**Kick-off: table-top show arm**

An exhibition builder wants a small four-axis robot arm that waves two flame-shaped blades, one in each of two colours. They bolt several to a show table and let them dance together. Visitors stand close and talk, so the arms should be quiet and no cable may show. We expect to build 100 a year.

**What it fits**
- The table gives four M6 screws from below on a 130 mm circle, two 5 mm dowels on the same circle, and a 40 mm hole in the middle.
- 36 V DC from a 240 W supply and a CAN line come up through that hole.
- The base may cover a 230 mm circle. Stretched upright, the arm must stay under 1.5 m above the table.

**What it does**
- The base turns, and shoulder, elbow and wrist bend in one plane.
- Reach from shoulder axis to blade roots: at least 550 mm.
- Travel from the stretched arm: base and wrist 150° each way; shoulder 25° back and 90° forward; elbow 75° back and 120° forward.
- Every joint reaches 50°/s.
- It carries 0.5 kg at the blade roots besides the blades.
- The table's stop button cuts the supply. No arm may sink when that happens.
- At rest, the blade roots may swing freely by no more than ±3 mm sideways.
- It plays its programme all day in a 25 °C hall, including programmes that lift the payload without a pause.

**Handling**
- One person lifts it into place: 12.5 kg at most.
- The customer changes blades on site without opening the arm.

This is a middle-priced product. We are a small machine shop with printers and a laser. There is no money for moulds or castings, and one fitter builds each arm.

# The design

**What the brief asks of the joints**

The worst pose is the arm stretched level with its payload. From estimated masses it asks about 18 N m of the shoulder, 6.5 of the elbow and 1.2 of the wrist. The base carries no weight, only inertia: 6.3 kg with a radius of gyration of about 0.45 m, brought to 60°/s in 0.5 s, asks 6.3 × 0.45² × 2.1 = 2.7 N m. The same ramp adds about 2.7, 0.6 and 0.1 N m to shoulder, elbow and wrist. All these are still to be tested.

**1. Gears that hold when the supply is cut**

A 48:1 planetary box at 0.9 efficiency would need only 18 / (48 × 0.9) = 0.42 N m from the shoulder motor. It would also run backwards when the stop button is pressed, so three joints would need brakes.

I choose single-start worms. Their lead angles are 3.8° to 4.9°, and greased acetal on anodised aluminium at a friction of 0.1 locks up to 6°. That should spare shoulder and elbow a brake, though not the wrist. The price is efficiency near 0.4, so the motors are larger and the worms get warm.

**2. One joint in three sizes**

| Axis | Ratio | Motor at speed | Joint gives | Needs, with the ramp |
|---|---|---|---|---|
| Base | 50 | 0.29 N m | 5.3 N m | 2.7 |
| Shoulder | 48 | 1.6 N m | 26.7 N m | 20.7 |
| Elbow | 50 | 0.45 N m | 8.3 N m | 7.1 |
| Wrist | 38 | 0.11 N m | 1.7 N m | 1.3 |

For the shoulder: 1.6 × 48 × 0.3816 / 1.096 = 26.7 N m, where 1.096 is the slide rings' friction.

The motors of shoulder, elbow and wrist stand below their joints, in turret and links. Motors in the turret with belts would lighten the arm, but add pulleys and tensioners to each link. The elbow's 0.5 kg motor sits 190 mm from the shoulder and costs only 0.5 × 9.81 × 0.19 = 0.9 N m.

**3. Slide rings, and a fork that must not jam them**

Large thin ball bearings on both sides of three joints would cost too much for this product. Each aluminium hub runs in a turned acetal ring, held between the hub's flange and an output disc. At the shoulder's peak of 28 N m the wheel takes 31 N m, for the rings' friction comes on top, and the mesh pushes with 31 / 0.0481 / cos 20° = 690 N. With 60 N of arm, the near ring sees 750 / (92 × 5) = 1.6 MPa.

In shoulder and elbow a printed fork ties both hubs. Two rings with 0.025 mm of play per face would fight the fork's tolerance. So only the near ring locates. It is 6 mm thick in a 6.05 mm groove, for another 0.05 mm in both joints would let the blade roots swing 0.6 mm further to each side. The far one is 4.5 mm thick in the same groove and lets its hub float ±0.8 mm.

**4. A base that turns round its own wheel**

A hollow steel post stands on the base plate and carries a fixed worm wheel, the same piece as the elbow's. Deck, worm and motor travel round it. Two 30 × 42 × 7 bearings sit 27 mm apart, so the shoulder's peak loads each with 28 / 0.027 = 1,040 N, against a rating of 2.9 kN.

No weight keeps this axis on one tooth flank, so play shows. This worm's thread is 0.05 mm thicker than the elbow's, which leaves 0.1 mm in the mesh. A shim chosen at assembly holds the worm's end float to 0.02–0.07 mm. A worm without one could keep 0.12 mm, so the deck's seat leaves room for 0.3 mm: with deck, flange and worm each within 0.05 mm, at least 0.15 mm remains for the thinnest shim of 0.1 mm.

**5. Links that hide everything**

Folded sheet would be stiff, but it cannot run from a 112 mm fork into a 64 mm neck with bosses and cable channels in one piece. The links are printed ASA halves, split in the plane in which the arm bends, so each half carries its own share. The upper arm's neck, 68 × 64 mm with 3 and 5 mm walls, sees about 1 MPa from 18 N m.

Where a printed piece carries the arm, its screws clamp on steel compression limiters, not on plastic. The elbow's peak of 8.4 N m puts 8.4 / (0.035 × 2) = 120 N on each side screw at the link's tip.

**6. Four cores instead of a loom**

Separate wiring for elbow and wrist would take at least 22 cores through the shoulder. Instead each axis has its own driver board, and a bus of four cores links them, in lengths from board to board. It enters through a slip ring in the post. Through shoulder and elbow it is a flat cable, coiled round a mandrel inside the far hub, where it bends and doesn't twist. Full load is 5.5 A, or 198 W.

**7. Heat without a fan**

A fan would be heard. Windings are off at rest, and in motion the current follows the load. The shoulder's stator presses a soft pad on the aluminium deck. The elbow's carries a finned sink in a window of the upper arm. A thermistor on every stator slows the arm at 65 °C and stops it at 70 °C.

**8. Blades that straddle the arm**

One blade on the middle line would stop the wrist from folding. Two holders sit on the wrist's two discs, and the blades' inner faces are 134 mm apart. The upper arm is 112 mm wide, 115 over its hub cups, so at rest it passes between them. How far the 3 mm blades bend toward it when the base reverses has to be calculated.

Each tang is clamped by two M3 screws and a steel bar with 800 N in all. It starts to lift at 800 × 0.022 / 6 = 2.9 N m. Reversing the base asks an estimated 0.2.

**Making, at 100 a year**
- Hubs, discs, slide rings, post and base plate: turned, then drilled. Worms: turned and chased.
- Wheels: turned acetal, then cut by a hob of the worm's size plunged radially, so the teeth wrap round the worm.
- Housings, deck and motor flanges: milled. The housings are worked from both sides and from the foot only.
- Turret, links, holders and guards: printed ASA. The links lie on their rear face, so layers run along them.
- Blades, clamp bars and cable bungs: cut by laser.
- Bought: steppers, ball bearings, jaw couplings, ring magnets, slip ring, connectors, gauze, fasteners.

**Assembly and service**
1. For shoulder, elbow and wrist, build the worm with its bearings, flange, coupling and motor as a unit.
2. Put wheel and near hub in the housing, fit the near ring and disc, and screw the worm into mesh. Add guard, sensor board, cable coil (not in the wrist) and far side.
3. Screw the post to the base plate and the fixed wheel to the post. Measure the base worm's seats, put the chosen shim in the deck and lower the deck on the post. Then fit worm, motor and the two driver boards.
4. Stick gauze behind the vents of turret, hatch and the links' far halves. Screw the shoulder joint to the turret. Lower the turret just behind its place and push it forward onto the heat pad. Plug in through the hatch.
5. Fit each link's near half with its board, add the next joint, plug in, and close with the far half. No cable is fixed to that half, so it comes off as a lid for service.
6. Clamp the blades in their holders, screw the holders on, home each axis on its index magnet, run in the worms.

**Check against the brief**
- Table fixing, 36 V, 240 W: met; four M6 and two 5 mm dowels on 130 mm, 198 W at full load.
- Base circle 230 mm: met; the plate is 200 mm and the turret stays inside 210.
- Height 1.5 m: met; 168 + 622 + 566 = 1,356 mm.
- Reach 550 mm: met; 300 + 260 + 62 = 622 mm.
- Travel: met; base and wrist ±170°, shoulder −30° to +100°, elbow −85° to +135°. Within these ranges the blades can hit turret and table, so the controller must keep them clear.
- Visitors standing close: missed. The blades sweep 622 + 566 = 1,188 mm round the base, among visitors: the table needs a barrier that keeps hands out of that circle. Its height, its distance and whether it may be a clear screen have to be settled with the exhibition builder.
- Several arms on one table: open. Closer than 2 × 1,188 = 2,376 mm they can strike each other; the builder has to name the spacing, and the controllers must then keep them apart.
- Speed 50°/s: met by design; 60, 60, 72 and 90°/s.
- Payload 0.5 kg: to be tested. The elbow has the least margin: it asks 7.1 N m with the ramp, some 0.2 more with a 0.15 kg wrist brake 140 mm up the forearm, and gives 8.3, of which tilt on its near ring may take up to 8%. Ramped with the shoulder, it asks another 0.6 + 6.5 / 9.81 × 0.3 × 2.1 = 1.0 N m, and the wrist some 0.4 when all three ramp together. Neither has that to spare, so the controller must ramp joints that move together more gently.
- Stop button: to be tested; a relay in the table's cabinet, outside this model, cuts the 36 V after a ramp-down of 0.5 s.
- Holding without power: missed at the wrist, to be tested at shoulder and elbow. The wrist needs friction above tan 4.9° × cos 20° = 0.08, and fresh grease or vibration could come near that. Its motor needs a spring-applied brake, paid for in elbow margin, and the driver board behind it must make room. The brake's size, its release and the board's new place have to be worked out. Shoulder and elbow need one as well if they creep, the shoulder in a taller turret, for its motor ends 2 mm above the base plate.
- Free swing ±3 mm: to be tested. Mesh play and float give (0.1 + 0.07) / 31.3 × 622 = 3.4 mm, or ±1.7. Tilt in the slide rings of shoulder and elbow adds 0.05 / 98 × 622 + 0.05 / 60 × 322 = 0.6 mm to each side, which makes ±2.3. With 0.05 mm more play in the mesh and in each ring it would be ±3.4, so the drawings must hold both closer than that. Ball bearing play comes on top. Whether the ball bearings keep within the other 0.7, and mesh and rings run free when warm, has to be tested.
- All-day programme: to be tested. When it lifts the level forearm, the elbow's mesh carries 6.5 × 1.086 / 0.0313 = 226 N, which on one acetal tooth makes 226 / (10 × 1.25 × 0.41) = 44 MPa, too much for long service. How many teeth share it must be worked out; if too few, the wheels need wider or coarser teeth. Lifting the payload without a pause: missed. The shoulder's stator reaches 65 °C after an estimated 45 minutes, and the arm then slows. That stator needs a finned sink in the open air behind the turret, inside the 230 mm circle and sized by a heat test.
- Quiet: no fan; to be tested.
- No cable showing: to be tested; none runs outside, and black gauze covers the 3 mm vent slots on the far side from inside, for leads could be glimpsed through them. It hinders the air, so it must be in place in the heat tests.
- Mass 12.5 kg: estimated at 10 to 11 kg, to be weighed.
- Blade change: met; two screws each, reached from between the holders.
- No moulds or castings: met for all made pieces. Price: not costed.

**Not yet fit to dance among visitors**

The model that follows has no barrier, no brake on the wrist and no sink behind the turret. All three hold up its release, as do the wheels' teeth.

design.py (build123d, millimetres) builds the pieces and their assembly, and ends with product, the parts list, where each made piece names the folder of its shop programs. Its other words: bodies: what moves as one, the first standing still; joins: how the copies of a body hold; joints: a tree, each at 0 in the pose drawn; couples: gears, screws, belts and cables; cables: drawn only; order: each copy with the way it comes from, and how far; show: about six seconds of the product at work; stands: false if it is held, hung or bolted down; mounted: what a wall, door or bench holds; yearly: how many are made in a year; spec: the ratings, loads, sizes and flows of such a product; drives: what moves each axis; tools: tool points with their payload. Part 1 of 4:

FILE: design.py
"""Four-axis table-top arm with worm-gear joints of three sizes, carrying two flame blades."""

import functools
import math
from collections import defaultdict
from dataclasses import dataclass, replace

from build123d import *


# ---------------------------------------------------------------- axes and pose
SHOULDER_HEIGHT = 168
UPPER_ARM_LENGTH = 300
FOREARM_LENGTH = 260
SHOULDER_LEAN = 1  # forward from upright
ELBOW_TEETH, WRIST_TEETH = 9.5, -4.5  # how far elbow and wrist are bent forward, in teeth of their wheels
BASE_RANGE, SHOULDER_RANGE, ELBOW_RANGE, WRIST_RANGE = (-170, 170), (-30, 100), (-85, 135), (-170, 170)  # from the stretched arm
# Within these ranges the blades can reach the turret and the table: the controller keeps them clear
BASE_SPEED, SHOULDER_SPEED, ELBOW_SPEED, WRIST_SPEED = 60, 60, 72, 90  # degrees a second
PAYLOAD = 0.5  # kg on the two holders, beside the blades

# ---------------------------------------------------------------- fits and fasteners
LEAD_IN = 0.5
PILOT_PLAY = 0.04  # off a spigot's diameter
RUN_PLAY = 0.002  # of a journal's diameter: an acetal ring is still free at 5 C
END_PLAY, FORK_END_PLAY = 0.05, 0.025  # on each face of a slide ring that locates its hub; the second where a fork ties both hubs, and one ring alone keeps the arm from tilting
END_FLOAT = 0.75  # off each face of the far ring where a fork ties both hubs: that ring takes radial load only, and its hub floats
PRINT_PLAY, SLOT_PLAY = 0.3, 0.4  # in a printed hole or round a printed spigot, and in a printed slot
INNER_PRESS, OUTER_PRESS, BEARING_SLIP = 0.01, 0.01, 0.01  # bearing seats m5 and K7; g6 and H7 where a ring slides on
ACETAL_SLIP = 0.03  # round an outer ring that floats in acetal
DOWEL_PRESS, DOWEL_SLIP, BUSH_PRESS, INDEX_PRESS = 0.02, 0.02, 0.04, 0.05
MAGNET_PRESS = 0.1  # the ring magnet's seat is knurled
PITCH = {2: 0.4, 3: 0.5, 4: 0.7, 5: 0.8, 6: 1}
CLEAR = {2: 2.2, 3: 3.4, 4: 4.5, 5: 5.5, 6: 6.6}
HEAD = {2: 3.8, 3: 5.5, 4: 7, 5: 8.5, 6: 10}  # ISO 4762
COUNTERBORE = {3: 6, 4: 7.5, 5: 9, 6: 11}
COUNTERSINK = 2.24  # ISO 10642 head, in screw diameters
KEY = {2: 1.5, 3: 2.5, 4: 3, 5: 4, 6: 5}
TAPPING, TAPPING_PILOT = 2.9, 2.3
INSERT_LENGTH = {3: 6, 4: 8, 5: 10, 6: 12}  # knurled brass, set with heat, wherever a screw in plastic carries the arm or a motor
# Screws in metal threads get a thread lock that is safe on plastics. Those that bear on plastic or run in it are tightened lightly.
# Where a printed piece carries the arm, the screw clamps a headed compression limiter whose knurled shank is pressed in warm
BUSH_BORE, BUSH_LENGTH, BUSH_HEAD_THICK = {3: 3.2, 4: 4.3, 6: 6.4}, {3: 5, 4: 5, 6: 6}, 1
BUSH_SHANK, BUSH_HEAD = {3: 4.6, 4: 6, 6: 9}, {3: 6.5, 4: 8, 6: 11}
BUSH_RECESS = {d: head + 0.5 for d, head in BUSH_HEAD.items()}
SHAFT_CLIPS = {8: (0.8, 3.2, 1.5, 1.2), 10: (1, 3.3, 1.8, 1.5)}  # DIN 471: thickness, lugs, back, plier holes
BORE_RINGS = {22: (1.2, 22.7, 1.75), 26: (1.2, 26.7, 1.75), 42: (1.5, 43.2, 2.3)}  # SB snap rings without lugs: thickness, groove, width
SHAFT_GROOVE, GROOVE_PLAY, SNAP_GAP = 0.4, 0.1, 4  # the groove comes off the shaft's diameter


@dataclass(frozen=True)
class Motor:
    """Hybrid stepper with a NEMA flange."""
    frame: int
    side: float
    length: float
    pitch: float  # of the four screws
    screw: int
    deep: float  # of the screw holes
    pilot: float
    boss: float
    shaft: float
    out: float  # shaft length
    front: float  # end caps
    rear: float
    corner: float
    notch: float  # room for screw heads behind through holes
    torque: float  # holding
    running: float  # what is left at the joint's top speed on 36 V
    amps: float
    grams: tuple  # caps, stator, shaft


@dataclass(frozen=True)
class Bearing:
    name: str
    bore: float
    outside: float
    width: float
    race: float  # outside of the inner ring


@dataclass(frozen=True)
class Coupling:
    """Jaw coupling: two hubs, each with a set screw on a flat, and a spider that gives sideways and passes no thrust."""
    bore: float
    outside: float
    hub: float
    gap: float  # between the hubs
    screw: tuple  # diameter, length
    torque: float
    grams: tuple  # hub, spider


SHAFT_FLAT, SHAFT_FLAT_LENGTH = 0.5, 15
PULL_OUT = 0.8  # of the holding torque, at low speed
VOLTS = 36
# Motors, ball bearings and couplings
NEMA_23 = Motor(23, 56.4, 82, 47.14, 5, 5, 38.1, 1.6, 8, 21, 5, 14, 4, 4.8, 2.4, 1.6, 3.5, (105.8, 1084.8, 9.4))
NEMA_17_LONG = Motor(17, 42.3, 60, 31, 3, 4.5, 22, 2, 5, 24, 8, 9, 4.5, 0, 0.65, 0.45, 2.1, (53.2, 442.6, 4.1))
NEMA_17 = replace(NEMA_17_LONG, length=40, torque=0.42, running=0.29, amps=1.7, grams=(50, 226, 4))
NEMA_14 = Motor(14, 35, 34, 26, 3, 4, 22, 2, 5, 22, 7, 8, 4, 0, 0.18, 0.11, 0.8, (32.2, 134, 3.8))
B6806 = Bearing("6806", 30, 42, 7, 34.2)
B6802 = Bearing("6802", 15, 24, 5, 17.9)
B6000 = Bearing("6000", 10, 26, 8, 15.1)
B698 = Bearing("698", 8, 19, 6, 11.5)
B608 = Bearing("608", 8, 22, 7, 12.5)
B685 = Bearing("685", 5, 11, 5, 6.9)
JAW_20, JAW_14 = Coupling(8, 20, 10, 10, (4, 6), 5, (8.8, 1.4)), Coupling(5, 14, 7, 8, (3, 4), 2, (3.2, 0.5))
JAW_ANGLE, JAW_PLAY = 60, 1  # the play lies between a jaw's tip and the other hub

# ---------------------------------------------------------------- the worm joints
# A joint's own frame: X toward the worm, Y along the joint's axis to the far side, Z along the worm, away from the motor.
RING_THICK, RING_PROUD = 6, 1  # slide ring; only its inner land stands proud and runs
HUB_RECESS, HUB_SPIGOT, LINK_SPIGOT = 1, 2.5, 2  # pilots
LINK_SCREWS = 8
WHEEL_SCREW_ANGLES, DOWEL_ANGLES, KEEPER_ANGLES = (22.5, 112.5, 202.5, 292.5), (67.5, 247.5), (157.5, 337.5)
SLIP_DOWEL_ANGLES = (157.5, 337.5)
PRESSURE_ANGLE, WHEEL_BACKLASH, WORM_BACKLASH, BASE_WORM_BACKLASH = 20, 0.05, 0.1, 0.05  # no weight keeps the base on one flank
FRICTION, STARTING_FRICTION = 0.1, 0.12  # they lock lead angles up to 6 and 7 degrees
THROAT_SECTIONS = 7
# In an arm joint the lower bearing alone locates the worm: it is pressed into a cartridge on the motor flange, between a lip and a snap ring,
# and on the worm, between a shoulder and a circlip. The upper bearing is pressed on the worm, passes under the wheel's teeth, and floats in the housing
CARTRIDGE_LIP, LIP_WIDE, CARTRIDGE_PLAY, ABOVE_COUPLING, KEY_HOLE = 2, 1.5, 1, 2.5, 6
# The base has no room for a coupling. Its worm lies between two bearings in aluminium, and the motor's D shaft slides in a bush
BEARING_ABOVE_MOTOR, COLLAR, COLLAR_LENGTH = 3, 17.5, 8
# A DIN 988 shim behind the upper bearing's outer ring sets that worm's end float to 0.02 to 0.07; its thickness is chosen at assembly
SHIM_BORE, SHIM_THICK, SHIM_PLAY = 13, 0.3, 0.2  # so thick in the middle of all tolerances that every worm takes a shim
DRIVE_BUSH, DRIVE_BUSH_LENGTH, DRIVE_PLAY = 9, 12, 0.15
MAGNET_THICK, POLE_PITCH, SENSOR_GAP = 2, 8, 0.5
INDEX_MAGNET, INDEX_INSIDE = 3, 6.5  # the reference mark: its diameter and height, and how far inside the ring magnet's track it lies
GUARD_FLOOR, GUARD_WALL, GUARD_GAP, MANDREL_WALL = 1, 1.2, 0.5, 1.6  # the guard between gears and cables
FAR_HUB_GAP, WHEEL_STUB = 0.3, 20  # a wheel between two driven hubs stops short of the far one, which floats on its dowels
FLANGE_SPIGOT = 3
HOUSING_CORNER, HOUSING_EDGE = 3, 0.8
SENSOR_POCKET, SENSOR_POCKET_CORNER = 36, 10


@dataclass(frozen=True)
class Gear:
    size: int
    radius: float  # housing: round end, half its thickness, square end, foot and the foot's front
    half: float
    rear: float
    foot: float
    toe: float
    disc: float  # output disc
    disc_thick: float
    link_circle: float
    link_screw: int
    module: float
    teeth: int
    centres: float
    face: float
    wheel_outside: float
    chamber: float
    guard: float  # the far side of the chamber, where the cables lie
    ring: float  # slide ring: outside, bore, screws
    journal: float
    ring_circle: float
    ring_screw: int
    ring_angles: tuple
    hub: float  # hub: flange, its thickness, bore, pilot
    hub_thick: float
    bore: float
    pilot: float
    wheel_boss: float
    wheel_bore: float
    wheel_circle: float
    screw: int  # wheel screws and keepers
    wheel_screw_grip: float  # thread in the hub
    keeper_length: int
    dowel: tuple  # diameter, length
    dowel_circle: float
    magnet: float  # outside of the ring magnet, which passes the worm's tips like the roots of the teeth
    thread: float  # half the worm's threaded length
    worm_room: float
    neck: float
    upper_at: float
    upper: Bearing
    lower: Bearing
    motor: Motor
    coupling: Coupling
    cartridge: float
    key_angle: float  # of the hole for the coupling's key
    flange_thick: float
    spigot: float
    flange_pitch: float
    flange_screw: int
    way: tuple  # cable hole in the foot, which the plugs pass: x, y, diameter
    coil: float = 0  # radius of the bus's coil in the far hub
    channel: float = 0  # x at which the bus runs up the link
    through: bool = False  # both hubs are driven

    helix = property(lambda s: round(math.degrees(math.atan(s.module / (2 * s.centres - s.module * s.teeth))), 1))
    wheel_d = property(lambda s: s.module * s.teeth / math.cos(math.radians(s.helix)))
    wheel_tip = property(lambda s: s.wheel_d + 2 * s.module)  # in the throat
    worm_d = property(lambda s: 2 * s.centres - s.wheel_d)
    worm_tip = property(lambda s: s.worm_d + 2 * s.module)
    worm_root = property(lambda s: s.worm_d - 2.5 * s.module)
    lead = property(lambda s: round(math.pi * s.wheel_d / s.teeth, 3))
    groove = property(lambda s: s.lead / 2 + (WORM_BACKLASH if s.coupling else BASE_WORM_BACKLASH) - 2.5 * s.module * math.tan(math.radians(PRESSURE_ANGLE)))  # width at the worm's root
    poles = property(lambda s: 2 * round(math.pi * s.magnet / POLE_PITCH / 2))
    sensor = property(lambda s: (s.magnet + s.wheel_boss) / 4)  # radius at which the encoder chip sits
    ring_at = property(lambda s: s.half + RING_PROUD - RING_THICK)  # distances from the middle plane
    end_play = property(lambda s: END_PLAY if s.through else FORK_END_PLAY)
    hub_at = property(lambda s: s.ring_at - s.end_play - s.hub_thick)
    disc_at = property(lambda s: s.half + RING_PROUD + s.end_play)
    link_at = property(lambda s: s.disc_at + s.disc_thick)
    far_float = property(lambda s: 0 if s.through else END_FLOAT)
    wheel_end = property(lambda s: s.hub_at + HUB_RECESS)
    magnet_at = property(lambda s: s.face / 2 + MAGNET_THICK)
    wheel_back = property(lambda s: s.wheel_end - FAR_HUB_GAP if s.through else s.magnet_at)
    wheel_seat = property(lambda s: s.wheel_end + s.wheel_screw_grip - WHEEL_SCREW_LENGTH)
    ledge = property(lambda s: s.magnet_at + SENSOR_GAP)
    floor = property(lambda s: s.ledge + GUARD_FLOOR)
    cable_at = property(lambda s: s.floor + CABLE_RISE)
    bus_at = property(lambda s: s.floor + BUS_WIDE / 2)  # the bus stands on its edge, on the guard and on the far disc
    bus_out = property(lambda s: s.link_at + BUS_WIDE / 2)
    motor_at = property(lambda s: -s.foot - s.flange_thick)  # along the worm
    shaft_end = property(lambda s: s.motor_at + s.motor.out)
    worm_end = property(lambda s: s.shaft_end + s.coupling.gap if s.coupling else s.motor_at + BEARING_ABOVE_MOTOR)
    lower_at = property(lambda s: s.worm_end + (s.coupling.hub + ABOVE_COUPLING if s.coupling else 0))
    collar_at = property(lambda s: s.lower_at + s.lower.width)
    upper_shoulder = property(lambda s: s.upper_at - (0 if s.coupling else SHIM_THICK))
    flange_top = property(lambda s: s.foot + s.collar_at + CARTRIDGE_LIP if s.coupling else FLANGE_SPIGOT)  # above the foot
    flange_holes = property(lambda s: square(s.flange_pitch))
    flange_screw_length = property(lambda s: 20 if s.coupling else 16)
    motor_screw_length = property(lambda s: 10 if s.flange_thick > 10 else 6)
    motor_screw_seat = property(lambda s: s.motor_screw_length - s.motor.deep + 1 - s.flange_thick)

    def gain(s, friction):
        """Of torque, after the losses of the mesh and the slide rings."""
        lead = math.radians(s.helix)
        return s.teeth * math.tan(lead) / math.tan(lead + math.atan(friction / math.cos(math.radians(PRESSURE_ANGLE)))) / (1 + friction * s.journal / s.wheel_d)

    def throat(s, z):
        """How far the wheel's teeth stand out at z from its middle plane: the arc of a hob as large as the worm's tips."""
        return s.worm_tip / 2 - math.sqrt(s.worm_tip**2 / 4 - z * z)


SIZE_50 = Gear(50, radius=75, half=32, rear=95, foot=70, toe=-83, disc=146, disc_thick=10, link_circle=80, link_screw=6,
               module=2, teeth=48, centres=63, face=14, wheel_outside=103, chamber=108, guard=113,
               ring=136, journal=92, ring_circle=124, ring_screw=4, ring_angles=(45, 90, 150, 210, 270, 315),
               hub=104, hub_thick=5, bore=44, pilot=52, wheel_boss=88, wheel_bore=50, wheel_circle=66, screw=5, wheel_screw_grip=8,
               keeper_length=18, dowel=(6, 24), dowel_circle=66, magnet=94, thread=20, worm_room=37, neck=14, upper_at=25, upper=B608, lower=B6000,
               motor=NEMA_23, coupling=JAW_20, cartridge=32, key_angle=45, flange_thick=6, spigot=40, flange_pitch=NEMA_23.pitch, flange_screw=5, way=(11, 16, 12.5), coil=18, channel=31)
SIZE_30 = Gear(30, radius=50, half=27, rear=66, foot=60, toe=-6, disc=96, disc_thick=7, link_circle=44, link_screw=4,
               module=1.25, teeth=50, centres=40, face=10, wheel_outside=67, chamber=69, guard=72,
               ring=94, journal=54, ring_circle=83, ring_screw=4, ring_angles=(55, 135, 225, 305),
               hub=66, hub_thick=5, bore=28, pilot=32, wheel_boss=54, wheel_bore=33, wheel_circle=44, screw=4, wheel_screw_grip=7.5,
               keeper_length=16, dowel=(4, 16), dowel_circle=44, magnet=62, thread=11, worm_room=23, neck=11, upper_at=15, upper=B685, lower=B608,
               motor=NEMA_17_LONG, coupling=JAW_14, cartridge=26, key_angle=270, flange_thick=20, spigot=29, flange_pitch=43, flange_screw=3, way=(6, 13, 12.5), coil=12, channel=28)
SIZE_20 = Gear(20, radius=40, half=22, rear=53, foot=50, toe=3, disc=76, disc_thick=5, link_circle=31, link_screw=3,
               module=1.25, teeth=38, centres=31, face=8, wheel_outside=51.5, chamber=54, guard=57,
               ring=75, journal=40, ring_circle=66, ring_screw=3, ring_angles=(55, 135, 225, 305),
               hub=51, hub_thick=4, bore=8, pilot=20, wheel_boss=39, wheel_bore=8, wheel_circle=31, screw=3, wheel_screw_grip=7,
               keeper_length=12, dowel=(3, 40), dowel_circle=14, magnet=46, thread=10, worm_room=20, neck=11, upper_at=15, upper=B685, lower=B608,
               motor=NEMA_14, coupling=JAW_14, cartridge=26, key_angle=270, flange_thick=18, spigot=29, flange_pitch=36, flange_screw=3, way=(10, 10, 9.5), through=True)
# The base axis has the elbow's wheel with a short worm
SIZE_BASE = replace(SIZE_30, foot=27, flange_thick=6, motor=NEMA_17, coupling=None, neck=14, upper_at=20, upper=B698, lower=B6802)
ELBOW_BEND = ELBOW_TEETH * 360 / SIZE_30.teeth
WRIST_BEND = WRIST_TEETH * 360 / SIZE_20.teeth
RING_SCREW_LENGTH, WHEEL_SCREW_LENGTH = {3: 12, 4: 16}, 20
FOOT_SCREW, FOOT_SCREW_LENGTH = 6, 16  # shoulder joint on the turret
FOOT_HOLES = [(x, y) for x in (-61, 25) for y in (-19, 19)]
BAND_HALF, BAND_NOTCH, BAND_CORNER = 33, (7, 59), 3.5  # the orange flange under the elbow, and its notches for the upper arm
BASE_FLANGE = [(28, -21, 3), (28, 25.5, 3), (-25.5, 25.5, 3), (-25.5, 16, 2), (-17.5, 8, 4), (-17.5, -7, 4), (-20, -12, 4), (-20, -21, 3)]
BASE_FLANGE_HOLES = [(-21.5, 21.5), (21.5, 21.5), (24.5, -10)]

# ---------------------------------------------------------------- base: plate, post and deck
FOOT_D, PLATE_THICK = 200, 8
TABLE_CIRCLE, TABLE_SCREW, TABLE_DOWEL = 130, 6, 5  # four M6 and two dowels from under the table
BASE_WHEEL_AT, DECK_TURN = 31, 135
POST_FLANGE, POST_AT = 64, 5
POST_BORES = ((24, 26), (20, 62), (16, 78.5))  # for socket, slip ring and leads: diameter, and the height where it ends
POST_BORE, POST_STEP, POST_TOP = *POST_BORES[1], POST_BORES[2][1]
POST_CIRCLE, POST_SCREW, POST_SCREW_LENGTH = 54, 5, 12
POST_DOWEL_AT = POST_AT + 1
PLUG_ROOM, SOCKET_HOLES, SOCKET_SCREW, SOCKET_SCREW_LENGTH = 40, [(-9.5, 12), (9.5, -12)], 3, 8  # XLR flange socket, D size
POST_BEARINGS, PRELOAD = (45, 72), 0.04  # the sleeve is so much shorter than the spacer, and the end cap draws the inner rings down on it
SNAP_AT = POST_BEARINGS[1] + B6806.width
SPACER_BORE, SLEEVE_OUTSIDE, SPACER_PLAY = 38, 34, 0.2  # between the outer rings, and between the inner rings
END_CAP_BORE, END_CAP_THICK, END_CAP_CIRCLE, END_CAP_SCREW, END_CAP_SCREW_LENGTH = 14, 4, 23, 3, 12
DECK_BOTTOM, DECK_CEILING, DECK_ROOF, DECK_WALL, DECK_TOP = 9.5, 43, 46, 56, 83.5
DECK_PAD = BASE_WHEEL_AT + SIZE_BASE.floor
DECK_HUB, DECK_SHOULDER = 51, 38
ARM_HALF, ARM_ROOF, ARM_ROOT, DECK_CORNER = 8, 45, 30, 6.5
BLOCK_SIDE, WALL_SIDE, WALL_BACK = 54, 68, 14
BASE_SENSOR_ANGLE = 135
# The drivers of base and shoulder lie on the deck's near and far face, which take their heat; these sizes are in the turret's frame
NEAR_FACE, FAR_FACE, FAR_BOARD_AT, DECK_BOARD_HEIGHT = 44, 57, -10, 27
DECK_NOTCH = (18, 43.5)  # the leads of the shoulder's driver rise here

# ---------------------------------------------------------------- cooling of the motors
MOTOR_PAD, MOTOR_PAD_THICK, MOTOR_PAD_SQUEEZE = 36, 2, 0.5  # a soft square pad between the shoulder's stator and the deck's rear face
REAR_FACE = SIZE_50.centres - SIZE_50.motor.side / 2 - MOTOR_PAD_THICK + MOTOR_PAD_SQUEEZE
MOTOR_SINK, MOTOR_SINK_FINS = (40, 40, 11), 8  # on the elbow's stator; its fins stand in a window of the upper arm's far side
WINDOW_PLAY, WINDOW_CORNER = 1, 2.5
THERMISTOR, THERMISTOR_ASIDE = (5, 3, 10), 8  # on each stator, beside the motor's lead

# ---------------------------------------------------------------- turret
TURRET_RIM, TURRET_TOP = PLATE_THICK + 1, SHOULDER_HEIGHT - SIZE_50.foot
TURRET_EDGE, TURRET_WALL, TURRET_SLOPE_WALL, TURRET_ROOF = 2.5, 2.8, 4.5, BUSH_LENGTH[FOOT_SCREW]
# Height, then radii at every 30 degrees from the rear to the front
TURRET_ROWS = [(TURRET_RIM, (100, 100, 100, 100, 100, 100, 100)), (28, (100, 100, 100, 99, 98, 97, 100)), (48, (99, 101, 99, 97, 94, 93, 99)),
               (73, (97, 104, 99, 96, 93, 91, 92)), (TURRET_TOP, (95, 107, 99, 96, 93, 92, 84))]
TURRET_SWEEP = [(110, 3, 0), (84, 42, 60), (SIZE_50.half, 62, 36)]  # each side seen from the front: y, z, radius
POCKET_PITCH, POCKET_D = 98, 12
POCKET_BOSS, POCKET_SPIGOT, POCKET_SINK = 20, 13, 1.5
TURRET_SCREW, TURRET_SCREW_LENGTH = 6, 16
POCKET_FLOOR = DECK_PAD - POCKET_SINK + BUSH_LENGTH[TURRET_SCREW]
HAUNCH_LONG, HAUNCH_WIDE, HAUNCH_HIGH = 18, 5, 8  # between roof and wall beside each of the shoulder's screws
PAD_RADIUS = POCKET_PITCH / math.sqrt(2)
HATCH_AT, HATCH_EDGE, HATCH_SCREWS, HATCH_BOSS_LENGTH = 61, 0.7, [(-66, 28), (66, 28)], 14  # the far skirt comes off, for the shoulder's driver and its plugs
HATCH_SLOTS = (0, 1)  # the front spigot locates the hatch; the rear one's seat and screw hole are so much longer than wide
VENT_WIDE, VENT_PITCH = 3, 8  # rows of slots on the far side, each given by x, z, count and length
GAUZE_THICK, GAUZE_RIM = 0.3, 3  # black gauze hides the leads behind the slots, and reaches so far past them
HATCH_VENTS, TURRET_VENTS = (0, 22, 9, 18), (SIZE_50.centres, 75, 5, 16)

# ---------------------------------------------------------------- circuit boards
DRIVER_SIZE, DRIVER_THICK, DRIVER_CORNER = (54, 36), 1.6, 2
DRIVER_HOLES = [(x, y) for x in (-23, 23) for y in (-8.5, 14)]
DRIVER_HOLE, DRIVER_SCREW_LENGTH, BOARD_BOSS = 3.2, 8, 7
BOARD_SCREW, BOARD_SCREW_LENGTH, BOARD_SPACER, BOARD_SPACER_D = 3, 10, 3, 6  # on the deck
CHIP, CHIP_AT = (14, 6.1, 1.2), (8, 1)  # the stepper driver with both bridges, HTSSOP-44
HEAT_SINK, SINK_BASE, SINK_FINS, SINK_FIN = (14, 10, 8), 2, 5, 1  # on the chip
HEAT_PAD, HEAT_PAD_AT, HEAT_PAD_THICK = (24, 16), (7, 0), 3.3  # behind the bridges; thicker than the spacers
ENCODER_WIDE, ENCODER_IN, ENCODER_OUT, ENCODER_THICK, ENCODER_CORNER = 20, 2.8, 14.1, 1, 1.5
TONGUE_WIDE, TONGUE_END = 11, INDEX_INSIDE + 2.7  # for the reference sensor
ENCODER_HOLES, ENCODER_SCREW, ENCODER_SCREW_LENGTH = [(-6.5, 11.3), (6.5, 11.3)], 2, 6
CORE, SLIP_LEAD = 1.4, 4  # 0.5 mm2 of fine strands in FEP; the slip ring's twelve wires of 0.8 in a sleeve
MOTOR_CABLE, WRIST_MOTOR_CABLE, ENCODER_CABLE, THERMISTOR_CABLE = 3.2, 2.4, 2, 1.4  # twisted cores without a jacket
CABLE_BEND = 3.1  # in diameters, where nothing moves
BUS_THICK, BUS_WIDE, BUS_BUNDLE = CORE, 4 * CORE, 3.4  # a flat cable of four cores; outside the joints and cheeks they are parted, and twisted to a bundle
COIL_TURNS, COIL_PLAY, CABLE_ASIDE = 4, 1.3, 2.3  # the coil's play on its mandrel, which keeps it over 7.5 thicknesses; two cables lie so far beside the way's middle
CLEAT_LENGTH, CLEAT_MOUTH, CLEAT_PINCH = 5, 0.75, 0.1  # cables snap into printed cleats, which pinch them; the mouth in thicknesses
CLAMP_LENGTH, CLAMP_WALL, CLAMP_HIGH, CLAMP_SQUEEZE, CLAMP_BACK = 10, 1.2, 6.6, 0.2, 9  # the bus's clamp on a far disc; its middle lies so far before the channel's corner
CLAMP_LUG, CLAMP_LUG_THICK, CLAMP_HOLES, CLAMP_SCREW, CLAMP_SCREW_LENGTH = 6.8, 3, [(-2.4, 4.2), (2.4, 4.2)], 2, 6
CLIP_BAND, CLIP_HIGH, CLIP_WIDE, CLIP_REACH, CLIP_END, CLIP_SCREW, CLIP_SCREW_LENGTH = 1.2, 2.6, 10, 10, 15, 4, 12  # P-clip on the deck
CLIP_RADIUS, CLIP_HEADING, CLIP_LUG = 24, 55, 6  # its loop lies so far out along the bus, which leaves the post so many degrees from the deck's X
SLIP_RING, SLIP_RING_LENGTH, SLIP_RING_AT, SLIP_ROTOR, SLIP_ROTOR_LENGTH = 12.5, 20, 44, 5, 4  # a capsule in the post
BUNG_THICK, BUNG_SQUEEZE = 4, 0.6  # two rubber rings hold it
BUNGS_AT = (SLIP_RING_AT + 2, POST_STEP - BUNG_THICK)


@dataclass(frozen=True)
class Connector:
    """A keyed header with its plug."""
    header: str
    plug: str
    long: float
    wide: float
    high: float
    mated: float
    floor: float
    wall: float
    latch: float
    at: tuple  # on its board: x, y, turn


# The two bus sockets of a board are joined pin for pin
BUS_A = Connector("Molex Nano-Fit header 105310, 2 x 2, 6.5 A", "Molex Nano-Fit plug 105308, 2 x 2, 6.5 A", 6, 6, 8.8, 15.6, 2, 0.8, 2.8, (-13.5, 11.2, 0))
BUS_B = replace(BUS_A, at=(-5, 11.2, 0))
MOTOR = Connector("Molex Nano-Fit header 105309, 1 x 4, 6.5 A", "Molex Nano-Fit plug 105307, 1 x 4, 6.5 A", 11, 3.5, 8.8, 15.6, 2, 0.6, 2.8, (8, 12.5, 0))
ENCODER = Connector("JST connector header BM07B-SRSS-TB", "JST connector plug SHR-07V-S", 9, 2.9, 4.25, 6.3, 1.3, 0.4, 0, (23.5, 2.7, 90))
TEMPERATURE = replace(ENCODER, header="JST connector header BM02B-SRSS-TB", plug="JST connector plug SHR-02V-S", long=4, at=(17.2, 14.5, 90))
SENSOR = replace(ENCODER, header="JST connector header SM07B-SRSS-TB", at=(4.2, 2.9, 90))  # it lies on its side; x is its back
CABLE_RISE = ENCODER_THICK + SENSOR.wide / 2  # above a guard's floor

# ---------------------------------------------------------------- links
LINK_WALL, CROTCH_WALL, JOIN_BOSS, JOIN_SPIGOT, JOIN_SCREW, JOIN_SCREW_LENGTH = 3, 4, 11, 8, 4, 16
JOIN_SEAT = JOIN_SCREW_LENGTH - INSERT_LENGTH[JOIN_SCREW] - LINK_SPIGOT + 0.5
JOIN_SLOTS = (0, 0.5)  # the front spigot locates the halves; the rear one's seat and screw hole are so much longer toward it than wide
CHANNEL_NECK, CHANNEL, CHANNEL_DEEP = 3, 6, 6  # the bus's channel in the far cheek, between two link screws and beyond them
# The channel crosses the crotch as a slot that is open to the split plane. A tongue of the near half fills it, and holds the bus in its slit tip
TONGUE_ROOT, TONGUE_TIP = 12, 6  # its heights
SIDE_SCREW, SIDE_SCREW_LENGTH = 4, 12  # between a link's tip and the next joint's flange
CUP_RIM = 1.5


@dataclass(frozen=True)
class Link:
    """In the frame of the joint that carries it: a fork on both output discs, an S-curve, and a neck round the next motor."""
    root: Gear
    tip: Gear
    length: float
    disc: float  # radius of the cheeks
    cheek: float
    front: float
    rear: float
    knee: float  # where the rear edge turns straight
    throat: float  # radius between the front edge and the disc
    neck: float  # half width
    sweep: tuple  # the S-curve: from, to, radius
    edge: float
    crotch: tuple  # x, z from front to rear
    cup: float
    screw_length: int
    side_screws: tuple
    joins: tuple  # x, z of the screws between the halves
    board: tuple  # middle of the driver board's back, and its turn
    vents: tuple
    window: bool = False  # for a heat sink on the next motor

    wide = property(lambda k: k.root.link_at + k.cheek)
    seat = property(lambda k: k.root.link_at + BUSH_LENGTH[k.root.link_screw])  # of the link screws' heads
    top = property(lambda k: k.length - k.tip.foot)
    crossing = property(lambda k: k.crotch[0][1] + (k.crotch[1][1] - k.crotch[0][1]) * (k.root.channel - k.crotch[0][0]) / (k.crotch[1][0] - k.crotch[0][0]))  # z of the crotch at the channel
    side_wall = property(lambda k: k.neck - k.tip.half)
    side_seat = property(lambda k: k.tip.half + BUSH_LENGTH[SIDE_SCREW])


UPPER_ARM = Link(SIZE_50, SIZE_30, UPPER_ARM_LENGTH, disc=55, cheek=13, front=-3, rear=65, knee=72, throat=14, neck=32, sweep=(118, 172, 80), edge=5,
                 crotch=((-3, 88), (43, 116), (65, 116)), cup=43, screw_length=25,
                 side_screws=((14, 8), (49, 8)), joins=((5, 104), (57, 124)), board=(31, -26, 149, 180), vents=((31, 146, 5, 16),), window=True)
FOREARM = Link(SIZE_30, SIZE_20, FOREARM_LENGTH, disc=40, cheek=10, front=3, rear=53, knee=150, throat=12, neck=26, sweep=(102, 146, 70), edge=4,
               crotch=((3, 85), (53, 85)), cup=25, screw_length=20,
               side_screws=((24, 9), (38, 9)), joins=((10.5, 94), (39, 94)), board=(25, -17, 129, 90), vents=((28, 122, 4, 16), (28, 174, 4, 16)))
CUP_FLANGE, CUP_WALL = 5, 2  # the flange is so much wider than the cup
CUP_DEEP, CAP_DEEP = 0.7, 3.5  # the near cup, in diameters; the far cap

# ---------------------------------------------------------------- blade holders and blades
HOLDER_DRUM, HOLDER_DISC, HOLDER_PLATE, HOLDER_LENGTH, HOLDER_EDGE = 72, 86, 30, 48, 2
BAR_WIDE, BAR_AT, BAR_THICK, BAR_THROAT = 104, 62, 7, 25
GUSSET_WIDE = 44
HOLDER_WELL, HOLDER_WALL, HOLDER_FLOOR, HOLDER_SCREW_LENGTH = 44, 2.5, BUSH_LENGTH[SIZE_20.link_screw], 16
HOLDER_RIBS = 6  # between well and drum
WRIST_CAP, WRIST_CAP_THICK = 52, 2
FINGERS, FINGER_WIDE, FINGER_THICK, BARB_AT, BARB, BARB_LAND, BARB_LEAD = 8, 8, 1.6, 19, 0.6, 0.6, 1.8  # the cap's snap
BLADE_AT, BLADE_THICK = 39, 3
TANG_WIDE, TANG_LONG, TANG_ROOT = 70, 22, 2
# Two screws pass freely through the slot's inner wall and the tang, and draw a tapped steel bar down on both, with 400 N each
BLADE_SCREWS, BLADE_SCREW, BLADE_SCREW_LENGTH = [(x, -TANG_LONG / 2) for x in (-28, 28)], 3, 16
BLADE_CLAMP_WIDE, BLADE_CLAMP_THICK, BLADE_CLAMP_CORNER = 14, 2, 3
WASHER_BORE, WASHER, WASHER_THICK = 3.2, 9, 0.8  # ISO 7093
# Flame outlines: along the blade, across it, radius; from the rear edge round the tip to the front edge
YELLOW_FLAME = [(0, 51, 0), (150, 70, 900), (320, 55, 500), (385, 40, 60), (412, 42, 10), (420, 68, 14), (446, 78, 4), (449, 67, 4), (431, 60, 8), (427, 33, 9),
                (392, 13, 20), (380, 3, 3), (394, -1, 10), (424, 12, 12), (440, 19, 4), (444, 9, 4), (433, 1, 3), (446, -3, 5), (470, 3, 10), (491, -12, 7),
                (478, -34, 12), (445, -33, 30), (410, -39, 60), (360, -38, 200), (140, -55, 1500), (0, -51, 0)]
YELLOW_EYES = [(366, -3, 20, 12, 10), (340, 8, 16, 6, 15), (460, -14, 16, 13, 0), (388, -22, 20, 5, 8), (362, 22, 22, 5, 12)]  # along, across, length, width, turn
ORANGE_FLAME = [(0, 51, 0), (150, 64, 900), (330, 55, 400), (408, 56, 20), (418, 80, 8), (432, 79, 5), (436, 66, 5), (452, 74, 8), (460, 90, 4), (470, 84, 6), (480, 58, 10),
                (466, 44, 6), (486, 35, 12), (514, 35, 20), (543, 54, 8), (556, 28, 20), (567, 8, 4), (556, 2, 4), (547, 22, 12), (540, 38, 4), (522, 21, 16), (501, 20, 3),
                (504, -10, 4), (494, -12, 4), (491, 17, 4), (462, 28, 12), (438, 19, 20), (412, 2, 2), (436, 7, 10), (452, 18, 8), (480, 2, 12), (484, -32, 8), (462, -33, 8),
                (467, -6, 6), (452, 2, 6), (434, -8, 5), (446, -24, 4), (380, -37, 200), (300, -50, 400), (110, -56, 1500), (0, -51, 0)]
ORANGE_EYES = [(404, -16, 24, 6, 8), (444, 50, 14, 10, 20), (392, 36, 26, 7, 10)]


# ================================================================ drawing aids
def square(pitch):
    return [(x * pitch / 2, y * pitch / 2) for x, y in ((1, 1), (-1, 1), (-1, -1), (1, -1))]


def circle(d, angles):
    return [(d / 2 * math.cos(math.radians(a)), d / 2 * math.sin(math.radians(a))) for a in angles]


def around(count, start=0):
    return [start + k * 360 / count for k in range(count)]


def outline(corners, plane=Plane.XY):
    """A face through corners (x, y, radius); a radius shrinks where its sides are too short for it."""
    points, edges, ends = [Vector(c[0], c[1]) for c in corners], [], []
    for k, (p, corner) in enumerate(zip(points, corners)):
        back, on = points[k - 1] - p, points[(k + 1) % len(points)] - p
        half = math.radians(back.get_angle(on)) / 2
        run = min(corner[2] / math.tan(half), 0.49 * back.length, 0.49 * on.length) if len(corner) > 2 else 0
        ends.append((p + back.normalized() * run, p + on.normalized() * run))
        if run:
            crown = p + (back.normalized() + on.normalized()).normalized() * (run / math.cos(half) - run * math.tan(half))
            edges.append(Edge.make_three_point_arc(ends[-1][0], crown, ends[-1][1]))
    edges += [Edge.make_line(ends[k - 1][1], ends[k][0]) for k in range(len(ends))]
    face = Face(Wire(edges))
    return plane * (face if face.normal_at().Z > 0 else -face)


def chamfered(corners):
    """Corners (radius, z, chamfer) of a turned section, as plain points."""
    points = []
    for k, (r, z, *size) in enumerate(corners):
        if not size:
            points.append((r, z))
            continue
        for other in (corners[k - 1], corners[(k + 1) % len(corners)]):
            far = math.dist((r, z), other[:2])
            points.append((r + (other[0] - r) * size[0] / far, z + (other[1] - z) * size[0] / far))
    return points


def section(corners):
    return outline(chamfered(corners), Plane.XZ)


def tangent(radius, point, side):
    """Where a line from the point touches the circle about the origin."""
    turn = math.atan2(point[1], point[0]) + side * math.acos(radius / math.hypot(*point))
    return radius * math.cos(turn), radius * math.sin(turn)


def rod(d, start, way, length):
    return Solid.make_cylinder(d / 2, length, Plane(start, z_dir=way))


def oblong(d, longer, start, way, length, along=(1, 0, 0)):
    """A rod whose section is so much longer than it is wide."""
    if not longer:
        return rod(d, start, way, length)
    with BuildPart(mode=Mode.PRIVATE) as part:
        with BuildSketch(Plane(start, x_dir=along, z_dir=way)):
            SlotOverall(d + longer, d)
        extrude(amount=length)
    return part.part


def thread_depths(d, engaged):
    """How deep a blind hole is tapped and drilled for so much of a screw."""
    tapped = math.ceil(2 * (engaged + 1.5 * PITCH[d])) / 2
    return tapped, math.ceil(2 * (tapped + 2 * PITCH[d])) / 2


def tapped(d, start, way, engaged):
    deep, drilled = thread_depths(d, engaged)
    return rod(d, start, way, deep) + rod(d - PITCH[d], start, way, drilled)


def countersunk(d, start, way, length):
    head = COUNTERSINK * d / 2
    return rod(CLEAR[d], start, way, length) + Solid.make_cone(head, CLEAR[d] / 2, head - CLEAR[d] / 2, Plane(start, z_dir=way))


def stepped_bore(steps, start, way):
    """A bore in steps (diameter, depth, lead-in), each narrower than the one before."""
    corners, top = [(0, 0)], 0
    for d, depth, lead_in in steps:
        corners += [(d / 2 + lead_in, top), (d / 2, top + lead_in)] if lead_in else [(d / 2, top)]
        corners.append((d / 2, depth))
        top = depth
    return Plane(start, z_dir=way) * Solid.revolve(outline([*corners, (0, top)], Plane.XZ), 360, Axis.Z)


def bush_seat(d, start, way):
    """The printed hole for a bush whose head lies at start."""
    return stepped_bore([(BUSH_RECESS[d], BUSH_HEAD_THICK, 0), (BUSH_SHANK[d] - BUSH_PRESS, BUSH_LENGTH[d] + LINK_SPIGOT, 0)], start, way)


def insert_hole(d):
    """Its diameter and depth."""
    return d + 1, INSERT_LENGTH[d] + 2


def insert_seat(d, start, way):
    return rod(insert_hole(d)[0], start, way, insert_hole(d)[1])


def cleat(d, wide, at, along, rise):
    """Two springy walls with lips, round a cable d thick whose middle lies so far above a guard's floor."""
    with BuildPart(mode=Mode.PRIVATE) as part:
        with BuildSketch(Plane(at, x_dir=Vector(TO_FAR).cross(along), z_dir=along)):
            with Locations((0, -rise)):
                Rectangle(d + 2 * GUARD_WALL, rise + (wide + d) / 2, align=(Align.CENTER, Align.MIN))
            RectangleRounded(d - CLEAT_PINCH, wide, 0.4 * d, mode=Mode.SUBTRACT)
            Rectangle(CLEAT_MOUTH * d, wide + d, align=(Align.CENTER, Align.MIN), mode=Mode.SUBTRACT)
        extrude(amount=CLEAT_LENGTH / 2, both=True)
    return part.part


def vents(x, z, count, length):
    """Upright slots, from the middle plane to the far side."""
    with BuildPart(mode=Mode.PRIVATE) as slots:
        with BuildSketch(Plane.XZ):
            with Locations((x, z)), GridLocations(VENT_PITCH, 0, count, 1):
                SlotOverall(length, VENT_WIDE, rotation=90)
        extrude(amount=-FOOT_D)
    return slots.part


def cut(*tools):
    add(list(tools), mode=Mode.SUBTRACT)


UP, DOWN, TO_FAR, TO_NEAR = (0, 0, 1), (0, 0, -1), (0, 1, 0), (0, -1, 0)
NEAR, FAR, FLIP = Rot(90, 0, 0), Rot(-90, 0, 0), Rot(180, 0, 0)  # a round piece's z toward -Y, +Y, -Z
FAR_HUB = FAR * Rot(0, 0, -360 / LINK_SCREWS)


# ================================================================ worm joint
def worm_bore(s):
    """Pilot for the motor flange, room for cartridge and worm, seat of the upper bearing, and the relief beyond it."""
    b, mouth = s.upper, s.foot + s.upper_at - 1
    pilot, room, end = (s.spigot, FLANGE_SPIGOT + 0.5, LEAD_IN), (s.worm_room, mouth, 0), mouth + 1 + b.width
    if not s.coupling:
        return [pilot, room, (b.outside - OUTER_PRESS, end, LEAD_IN), (b.outside - 4, end + 2, 0)]
    cartridge = [(s.cartridge + CARTRIDGE_PLAY, s.flange_top + CARTRIDGE_PLAY, 0)] if s.cartridge > s.worm_room else []
    return [pilot, *cartridge, room, (b.outside + ACETAL_SLIP, end + 1, LEAD_IN), (b.outside - 0.5, end + 2.5, 0)]


def sensor_pocket(s, play=0):
    x, z = play - s.sensor - ENCODER_OUT - 0.6, SENSOR_POCKET / 2 - play
    return [(x, -z, SENSOR_POCKET_CORNER - play), (0, -z), (0, z), (x, z, SENSOR_POCKET_CORNER - play)]


def sensor_holes(s):
    return [(-s.sensor - out, across) for across, out in ENCODER_HOLES]


def housing_outline(s):
    with BuildSketch() as shape:
        Circle(s.radius)
        add(outline([(0, s.radius), (0, 0), tangent(s.radius, (s.toe, -s.foot), -1), (s.toe, -s.foot), (s.rear, -s.foot), (s.rear, s.radius, HOUSING_CORNER)]))
        with Locations((0, -s.foot)):
            Rectangle(2 * s.radius, s.radius, align=(Align.CENTER, Align.MAX), mode=Mode.SUBTRACT)
    return shape.face()


def flange_grip(s):
    """What a flange screw passes before it enters the housing."""
    if not s.coupling:
        return s.flange_thick
    return s.flange_thick + s.motor.front if s.motor.notch else s.flange_screw_length - INSERT_LENGTH[s.flange_screw]


def ring_engaged(s):
    return RING_SCREW_LENGTH[s.ring_screw] - RING_THICK + RING_PROUD


SENSOR_ENGAGED = ENCODER_SCREW_LENGTH - ENCODER_THICK - GUARD_FLOOR


def housing(s, foot_holes=()):
    with BuildPart() as part:
        extrude(Plane.XZ * housing_outline(s), s.half, both=True)
        chamfer([e for f in part.faces().filter_by(Axis.Y) for e in f.edges()], HOUSING_EDGE)
        cut(rod(s.chamber, (0, -s.half, 0), TO_FAR, 2 * s.half), rod(s.guard, (0, s.ledge, 0), TO_FAR, s.half))
        for side in (1, -1):
            cut(stepped_bore([(s.ring, s.half - s.ring_at, LEAD_IN)], (0, side * s.half, 0), (0, -side, 0)))
            cut(*(tapped(s.ring_screw, (x, side * s.ring_at, z), (0, -side, 0), ring_engaged(s)) for x, z in circle(s.ring_circle, s.ring_angles)))
        extrude(outline(sensor_pocket(s), Plane.XZ.offset(-s.ledge)), s.ring_at - s.ledge, dir=TO_FAR, mode=Mode.SUBTRACT)
        cut(*(tapped(ENCODER_SCREW, (x, s.ledge, z), TO_NEAR, SENSOR_ENGAGED) for x, z in sensor_holes(s)))
        cut(stepped_bore(worm_bore(s), (s.centres, 0, -s.foot), UP))
        cut(*(insert_seat(s.flange_screw, (s.centres + x, y, -s.foot), UP) for x, y in s.flange_holes))
        cut(rod(s.way[2], (*s.way[:2], -s.foot), UP, s.foot))
        for x, y in foot_holes:
            cut(insert_seat(FOOT_SCREW, (x, y, -s.foot), UP))
    return part.part


def lead_path(s):
    """Corners (x, z) of the encoder's lead on the guard, from its plug toward the way."""
    return [(-s.sensor - SENSOR.at[1], -SENSOR_POCKET / 2 + ENCODER_CABLE), (s.way[0] - (CABLE_ASIDE if s.coil else 0), 7 - s.guard / 2)]


def bus_path(s):
    """Corners (x, z) of the bus on the guard, from the way to its coil."""
    corner = (s.way[0] + CABLE_ASIDE, 7 - s.guard / 2)
    return [corner, tangent(s.coil, corner, -1)]


def channel_path(s):
    """Corners (x, z) of the bus on the far disc: it leaves its coil on a tangent, passes midway between two link screws, and turns up the link."""
    half_step = 180 / LINK_SCREWS
    gap = circle(s.link_circle * math.cos(math.radians(half_step)), [90 - half_step])[0]
    x, z = tangent(s.coil, gap, 1)
    return [(x, z), (s.channel, z + (gap[1] - z) * (s.channel - x) / (gap[0] - x))]


def clamp_place(s):
    """In the link's frame: X along the bus toward its coil, Z away from the far disc."""
    start, corner = (Vector(x, s.link_at, z) for x, z in channel_path(s))
    back = (start - corner).normalized()
    return Plane(corner + back * CLAMP_BACK, x_dir=back, z_dir=TO_FAR).location


def clamp_holes(s):
    """In the output disc. On the near side they lie unused under the cheek."""
    return [tuple((FAR_HUB.inverse() * clamp_place(s) * Pos(x, y)).position)[:2] for x, y in CLAMP_HOLES] if s.coil else []


CLAMP_HALF, CLAMP_ENGAGED = BUS_THICK / 2 + CLAMP_WALL, CLAMP_SCREW_LENGTH - CLAMP_LUG_THICK

def make_bus_clamp():
    """A saddle that squeezes the bus edgewise on the far disc, so that the coil is fast at both ends before the link goes on."""
    slit, top = BUS_THICK / 2, BUS_WIDE - CLAMP_SQUEEZE
    corners = [(-CLAMP_HALF, 0), (-slit, 0, 0.3), (-slit, top), (slit, top), (slit, 0, 0.3), (CLAMP_LUG, 0), (CLAMP_LUG, CLAMP_LUG_THICK),
               (CLAMP_HALF, CLAMP_LUG_THICK), (CLAMP_HALF, CLAMP_HIGH, LEAD_IN), (-CLAMP_HALF, CLAMP_HIGH, LEAD_IN)]
    with BuildPart() as part:
        extrude(outline(chamfered(corners), Plane.YZ), CLAMP_LENGTH / 2, both=True)
        with Locations(*CLAMP_HOLES):
            Hole(CLEAR[CLAMP_SCREW] / 2)
    return part.part


def guard(s):
    """A tray that shuts the cables and the encoder off from worm and wheel. It lies on the housing's ledge, under the far slide ring."""
    r, flat, mandrel = (s.guard - PRINT_PLAY) / 2, s.centres - max(s.worm_tip, s.cartridge) / 2 - 1, s.coil - BUS_THICK / 2 - COIL_PLAY
    ledge, floor, corner = Plane.XZ.offset(-s.ledge), Plane.XZ.offset(-s.floor), math.sqrt(r * r - flat * flat)
    with BuildPart() as part:
        with BuildSketch(ledge):
            Circle(r)
            add(outline(sensor_pocket(s, PRINT_PLAY / 2)))
            with Locations(*sensor_holes(s)):
                Circle(CLEAR[ENCODER_SCREW] / 2, mode=Mode.SUBTRACT)
            if s.through:
                Circle(WHEEL_STUB / 2 + GUARD_GAP, mode=Mode.SUBTRACT)
        extrude(amount=-GUARD_FLOOR)
        with BuildSketch(floor):
            Circle(r)
            Circle(r - GUARD_WALL, mode=Mode.SUBTRACT)
            for x, z in ((flat - GUARD_GAP, corner), (-math.sqrt((r - GUARD_WALL) ** 2 - SENSOR_POCKET**2 / 4), SENSOR_POCKET / 2)):
                add(outline([(0, 0), (2 * x, -2 * z), (2 * x, 2 * z)]), mode=Mode.SUBTRACT)
            with Locations((s.way[0], -r)):
                Rectangle(s.way[2], r, mode=Mode.SUBTRACT)
        extrude(amount=s.floor - s.ring_at + PRINT_PLAY / 2)
        with BuildSketch(floor):
            with Locations((flat, 0)):
                Rectangle(2 * GUARD_WALL, 2 * corner - GUARD_GAP)
        extrude(amount=s.floor - s.hub_at + s.far_float + GUARD_GAP)
        with Locations((flat, 0, 0)):
            Box(s.guard, 2 * s.half, s.guard, align=(Align.MIN, Align.CENTER, Align.CENTER), mode=Mode.SUBTRACT)
        runs = [(ENCODER_CABLE, ENCODER_CABLE, s.cable_at, lead_path(s))]
        if s.coil:
            runs.append((BUS_THICK, BUS_WIDE, s.bus_at, bus_path(s)))
            with BuildSketch(ledge):
                Circle(mandrel)
                Circle(mandrel - MANDREL_WALL, mode=Mode.SUBTRACT)
            extrude(amount=s.ledge - s.link_at - BUS_WIDE)
        for d, wide, y, corners in runs:
            a, b = (Vector(x, y, z) for x, z in corners)
            add(cleat(d, wide, a + (b - a) * 0.4, (b - a).normalized(), y - s.floor))
    return part.part


def slide_ring_section(s, end_float=0):
    """For a hub that floats, the ring is turned back under the hub's flange and under the disc."""
    bore, land, rim, relief = s.journal / 2, s.guard / 2, (s.ring - 2 * PILOT_PLAY) / 2, RING_THICK - RING_PROUD
    seat, top = [(rim, 0, LEAD_IN), (rim, relief, 0.3), (land, relief)], RING_THICK - end_float
    if end_float:
        return [(bore, end_float, LEAD_IN), (s.chamber / 2, end_float), (s.chamber / 2, 0, 0.3), *seat, (land, top), (bore, top, LEAD_IN)]
    return [(bore, 0, LEAD_IN), *seat, (land, top, 0.3), (bore, top, LEAD_IN)]


def slide_ring(s, end_float=0):
    with BuildPart() as part:
        revolve(section(slide_ring_section(s, end_float)), Axis.Z)
        cut(*(countersunk(s.ring_screw, (x, y, RING_THICK - RING_PROUD), DOWN, RING_THICK) for x, y in circle(s.ring_circle, s.ring_angles)))
    return part.part


def hub_section(s):
    face, journal, pilot = s.disc_at - s.hub_at, round(s.journal * (1 - RUN_PLAY), 2) / 2, (s.pilot - PILOT_PLAY) / 2
    return [(s.bore / 2, HUB_RECESS, LEAD_IN), (s.wheel_boss / 2, HUB_RECESS), (s.wheel_boss / 2, 0, 0.3), (s.hub / 2, 0, LEAD_IN), (s.hub / 2, s.hub_thick, LEAD_IN),
            (journal, s.hub_thick), (journal, face, LEAD_IN), (pilot, face), (pilot, face + HUB_SPIGOT, LEAD_IN), (s.bore / 2, face + HUB_SPIGOT, LEAD_IN)]


def hub_holes(s):
    """Link screws, keepers and wheel screws are tapped; the dowel holes are reamed. A far hub that is driven takes the dowels in its slip holes."""
    holes = {"link": (s.link_screw, circle(s.link_circle, around(LINK_SCREWS))), "keeper": (s.screw, circle(s.link_circle, KEEPER_ANGLES)),
             "wheel": (s.screw, circle(s.wheel_circle, WHEEL_SCREW_ANGLES)), "dowel": (s.dowel[0] - DOWEL_PRESS, circle(s.dowel_circle, DOWEL_ANGLES))}
    return holes | ({"slip dowel": (s.dowel[0] + DOWEL_SLIP, circle(s.dowel_circle, SLIP_DOWEL_ANGLES))} if s.through else {})


def hub(s):
    with BuildPart() as part:
        revolve(section(hub_section(s)), Axis.Z)
        for d, places in hub_holes(s).values():
            with Locations(*places):
                Hole(d / 2)
    return part.part


def disc_section(s):
    return [(s.pilot / 2, 0, LEAD_IN), (s.disc / 2, 0, LEAD_IN), (s.disc / 2, s.disc_thick, 1), (s.pilot / 2, s.disc_thick, LEAD_IN)]


def disc(s):
    with BuildPart() as part:
        revolve(section(disc_section(s)), Axis.Z)
        with PolarLocations(s.link_circle / 2, LINK_SCREWS):
            Hole(CLEAR[s.link_screw] / 2)
        cut(*(countersunk(s.screw, (x, y, s.disc_thick), DOWN, s.disc_thick) for x, y in hub_holes(s)["keeper"][1]))
        for x, y in clamp_holes(s):
            cut(tapped(CLAMP_SCREW, (x, y, s.disc_thick), DOWN, CLAMP_ENGAGED))
    return part.part


def wheel_teeth(s, z):
    """Involute teeth in the section at z, shifted out by the throat; in the middle plane a gap lies on +X."""
    pressure = math.atan(math.tan(math.radians(PRESSURE_ANGLE)) / math.cos(math.radians(s.helix)))
    pitch, step, shift = s.wheel_d / 2, 2 * math.pi / s.teeth, s.throat(z)
    base, tip, root = pitch * math.cos(pressure), s.wheel_tip / 2 + shift, pitch - 1.25 * s.module + shift
    involute = lambda r: math.tan(a := math.acos(min(base / r, 1))) - a
    half = lambda r: step / 4 + (2 * shift * math.tan(pressure) - WHEEL_BACKLASH) / s.wheel_d + involute(pitch) - involute(r)
    radii, edges = [root + (tip - root) * k / 4 for k in range(5)], []
    at = lambda r, a: Vector(r * math.cos(a), r * math.sin(a), z)
    for k in range(s.teeth):
        mid = (k + 0.5) * step + z * math.tan(math.radians(s.helix)) / pitch
        edges += [Edge.make_spline([at(r, mid - half(r)) for r in radii]), Edge.make_three_point_arc(at(tip, mid - half(tip)), at(tip, mid), at(tip, mid + half(tip))),
                  Edge.make_spline([at(r, mid + half(r)) for r in radii[::-1]]),
                  Edge.make_three_point_arc(at(root, mid + half(root)), at(root, mid + step / 2), at(root, mid + step - half(root)))]
    return Face(Wire(edges))


def wheel_section(s, rim):
    bore, boss, seat = s.wheel_bore / 2, (s.wheel_boss - PILOT_PLAY) / 2, (s.wheel_boss + MAGNET_PRESS) / 2
    stub = [(WHEEL_STUB / 2, -s.wheel_back, 0.4), (WHEEL_STUB / 2, -s.magnet_at)] if s.through else []
    return [(bore, -s.wheel_back, LEAD_IN), *stub, (seat, -s.magnet_at, 0.3), (seat, -s.face / 2), (rim, -s.face / 2), (rim, s.face / 2), (boss, s.face / 2),
            (boss, s.wheel_end, 0.4), (bore, s.wheel_end, LEAD_IN)]


def index_place(s):
    return INDEX_INSIDE - s.sensor, 0, -s.magnet_at


def wheel(s):
    """Throated: its teeth wrap round the worm, and bear along the face."""
    with BuildPart() as part:
        loft([wheel_teeth(s, s.face * (k / (THROAT_SECTIONS - 1) - 0.5)) for k in range(THROAT_SECTIONS)])
        Cylinder(s.wheel_outside / 2, 2 * s.face, mode=Mode.INTERSECT)
        cut(rod(s.wheel_boss, (0, 0, -s.face), UP, 2 * s.face))
        revolve(section(wheel_section(s, s.wheel_boss / 2 + 1)), Axis.Z)
        for x, y in hub_holes(s)["wheel"][1]:
            cut(rod(CLEAR[s.screw], (x, y, s.wheel_seat), UP, WHEEL_SCREW_LENGTH), rod(COUNTERBORE[s.screw], (x, y, s.wheel_seat), DOWN, s.face + s.wheel_back))
        with Locations(*hub_holes(s)["dowel"][1]):
            Hole(s.dowel[0] / 2)
        cut(rod(INDEX_MAGNET - INDEX_PRESS, index_place(s), UP, INDEX_MAGNET))
    return part.part


def worm_seats(s):
    """Both bearings are pressed on; but the base's upper one stays in the deck when the worm is drawn out."""
    return s.lower.bore + INNER_PRESS, s.upper.bore + (INNER_PRESS if s.coupling else -BEARING_SLIP)


def clip_groove(s):
    """Diameter and width of the groove for the worm's circlip."""
    return s.lower.bore - SHAFT_GROOVE, SHAFT_CLIPS[s.lower.bore][0] + GROOVE_PLAY


DRIVE_BUSH_TOP, DRIVE_RELIEF, DRIVE_RELIEF_TOP = SIZE_BASE.shaft_end - 1, SIZE_BASE.motor.shaft + 1, SIZE_BASE.shaft_end + 2


def worm_section(s):
    (lower, upper), neck, top = (d / 2 for d in worm_seats(s)), s.neck / 2, s.upper_at + s.upper.width
    upper_neck, shoulder = math.floor(2 * s.upper.race - 0.5) / 4, s.upper_shoulder
    if s.coupling:
        (groove, slot), stub, stop = clip_groove(s), (s.coupling.bore - BEARING_SLIP) / 2, s.worm_end + s.coupling.hub
        end = [(0, s.worm_end), (stub, s.worm_end, 0.3), (stub, stop), (lower, stop, 0.3), (lower, s.lower_at - slot), (groove / 2, s.lower_at - slot),
               (groove / 2, s.lower_at), (lower, s.lower_at), (lower, s.collar_at), (neck, s.collar_at)]
    else:
        end = [(0, DRIVE_RELIEF_TOP), (DRIVE_RELIEF / 2, DRIVE_RELIEF_TOP), (DRIVE_RELIEF / 2, DRIVE_BUSH_TOP), (DRIVE_BUSH / 2, DRIVE_BUSH_TOP), (DRIVE_BUSH / 2, s.worm_end, 0.3),
               (lower, s.worm_end, LEAD_IN), (lower, s.collar_at), (COLLAR / 2, s.collar_at), (COLLAR / 2, s.collar_at + COLLAR_LENGTH), (neck, s.collar_at + COLLAR_LENGTH)]
    return [*end, (neck, -s.thread), (s.worm_tip / 2, -s.thread, s.module), (s.worm_tip / 2, s.thread, s.module), (upper_neck, s.thread), (upper_neck, shoulder),
            (upper, shoulder), (upper, top, LEAD_IN), (0, top)]


def worm(s):
    """One right-hand start; in the wheel's middle plane the groove lies on +X. The flat for the coupling faces +Y."""
    root, out = s.worm_root / 2, s.worm_tip / 2 + 0.3
    flare = (out - root) * math.tan(math.radians(PRESSURE_ANGLE))
    groove = outline([(root, -s.groove / 2), (out, -s.groove / 2 - flare), (out, s.groove / 2 + flare), (root, s.groove / 2)], Plane.XZ)
    turn = Solid.sweep(groove, Edge.make_helix(s.lead, s.lead, s.worm_d / 2), is_frenet=True)
    turns = math.ceil(s.thread / s.lead + 0.5)
    with BuildPart() as part:
        add(Solid.revolve(section(worm_section(s)), 360, Axis.Z).rotate(Axis.Z, 45))
        zone = rod(2 * out + 2, (0, 0, -s.thread - 0.5), UP, 2 * s.thread + 1)
        for k in range(-turns, turns):
            if piece := (Pos(0, 0, k * s.lead) * turn) & zone:
                cut(*piece.solids())
        if c := s.coupling:
            with Locations((0, c.bore / 2 - SHAFT_FLAT, s.worm_end)):
                Box(c.bore, c.bore, c.hub - 1, align=(Align.CENTER, Align.MIN, Align.MIN), mode=Mode.SUBTRACT)
    return part.part


def drive_bush_section(bore):
    r = (DRIVE_BUSH + BUSH_PRESS) / 2
    return [(bore / 2, -DRIVE_BUSH_LENGTH), (r, -DRIVE_BUSH_LENGTH, 0.3), (r, 0, 0.3), (bore / 2, 0)]


DRIVE_BORE = SIZE_BASE.motor.shaft + DRIVE_PLAY
DRIVE_FLAT, DRIVE_MOUTH = DRIVE_BORE / 2 - SHAFT_FLAT, DRIVE_BORE + 2 * LEAD_IN
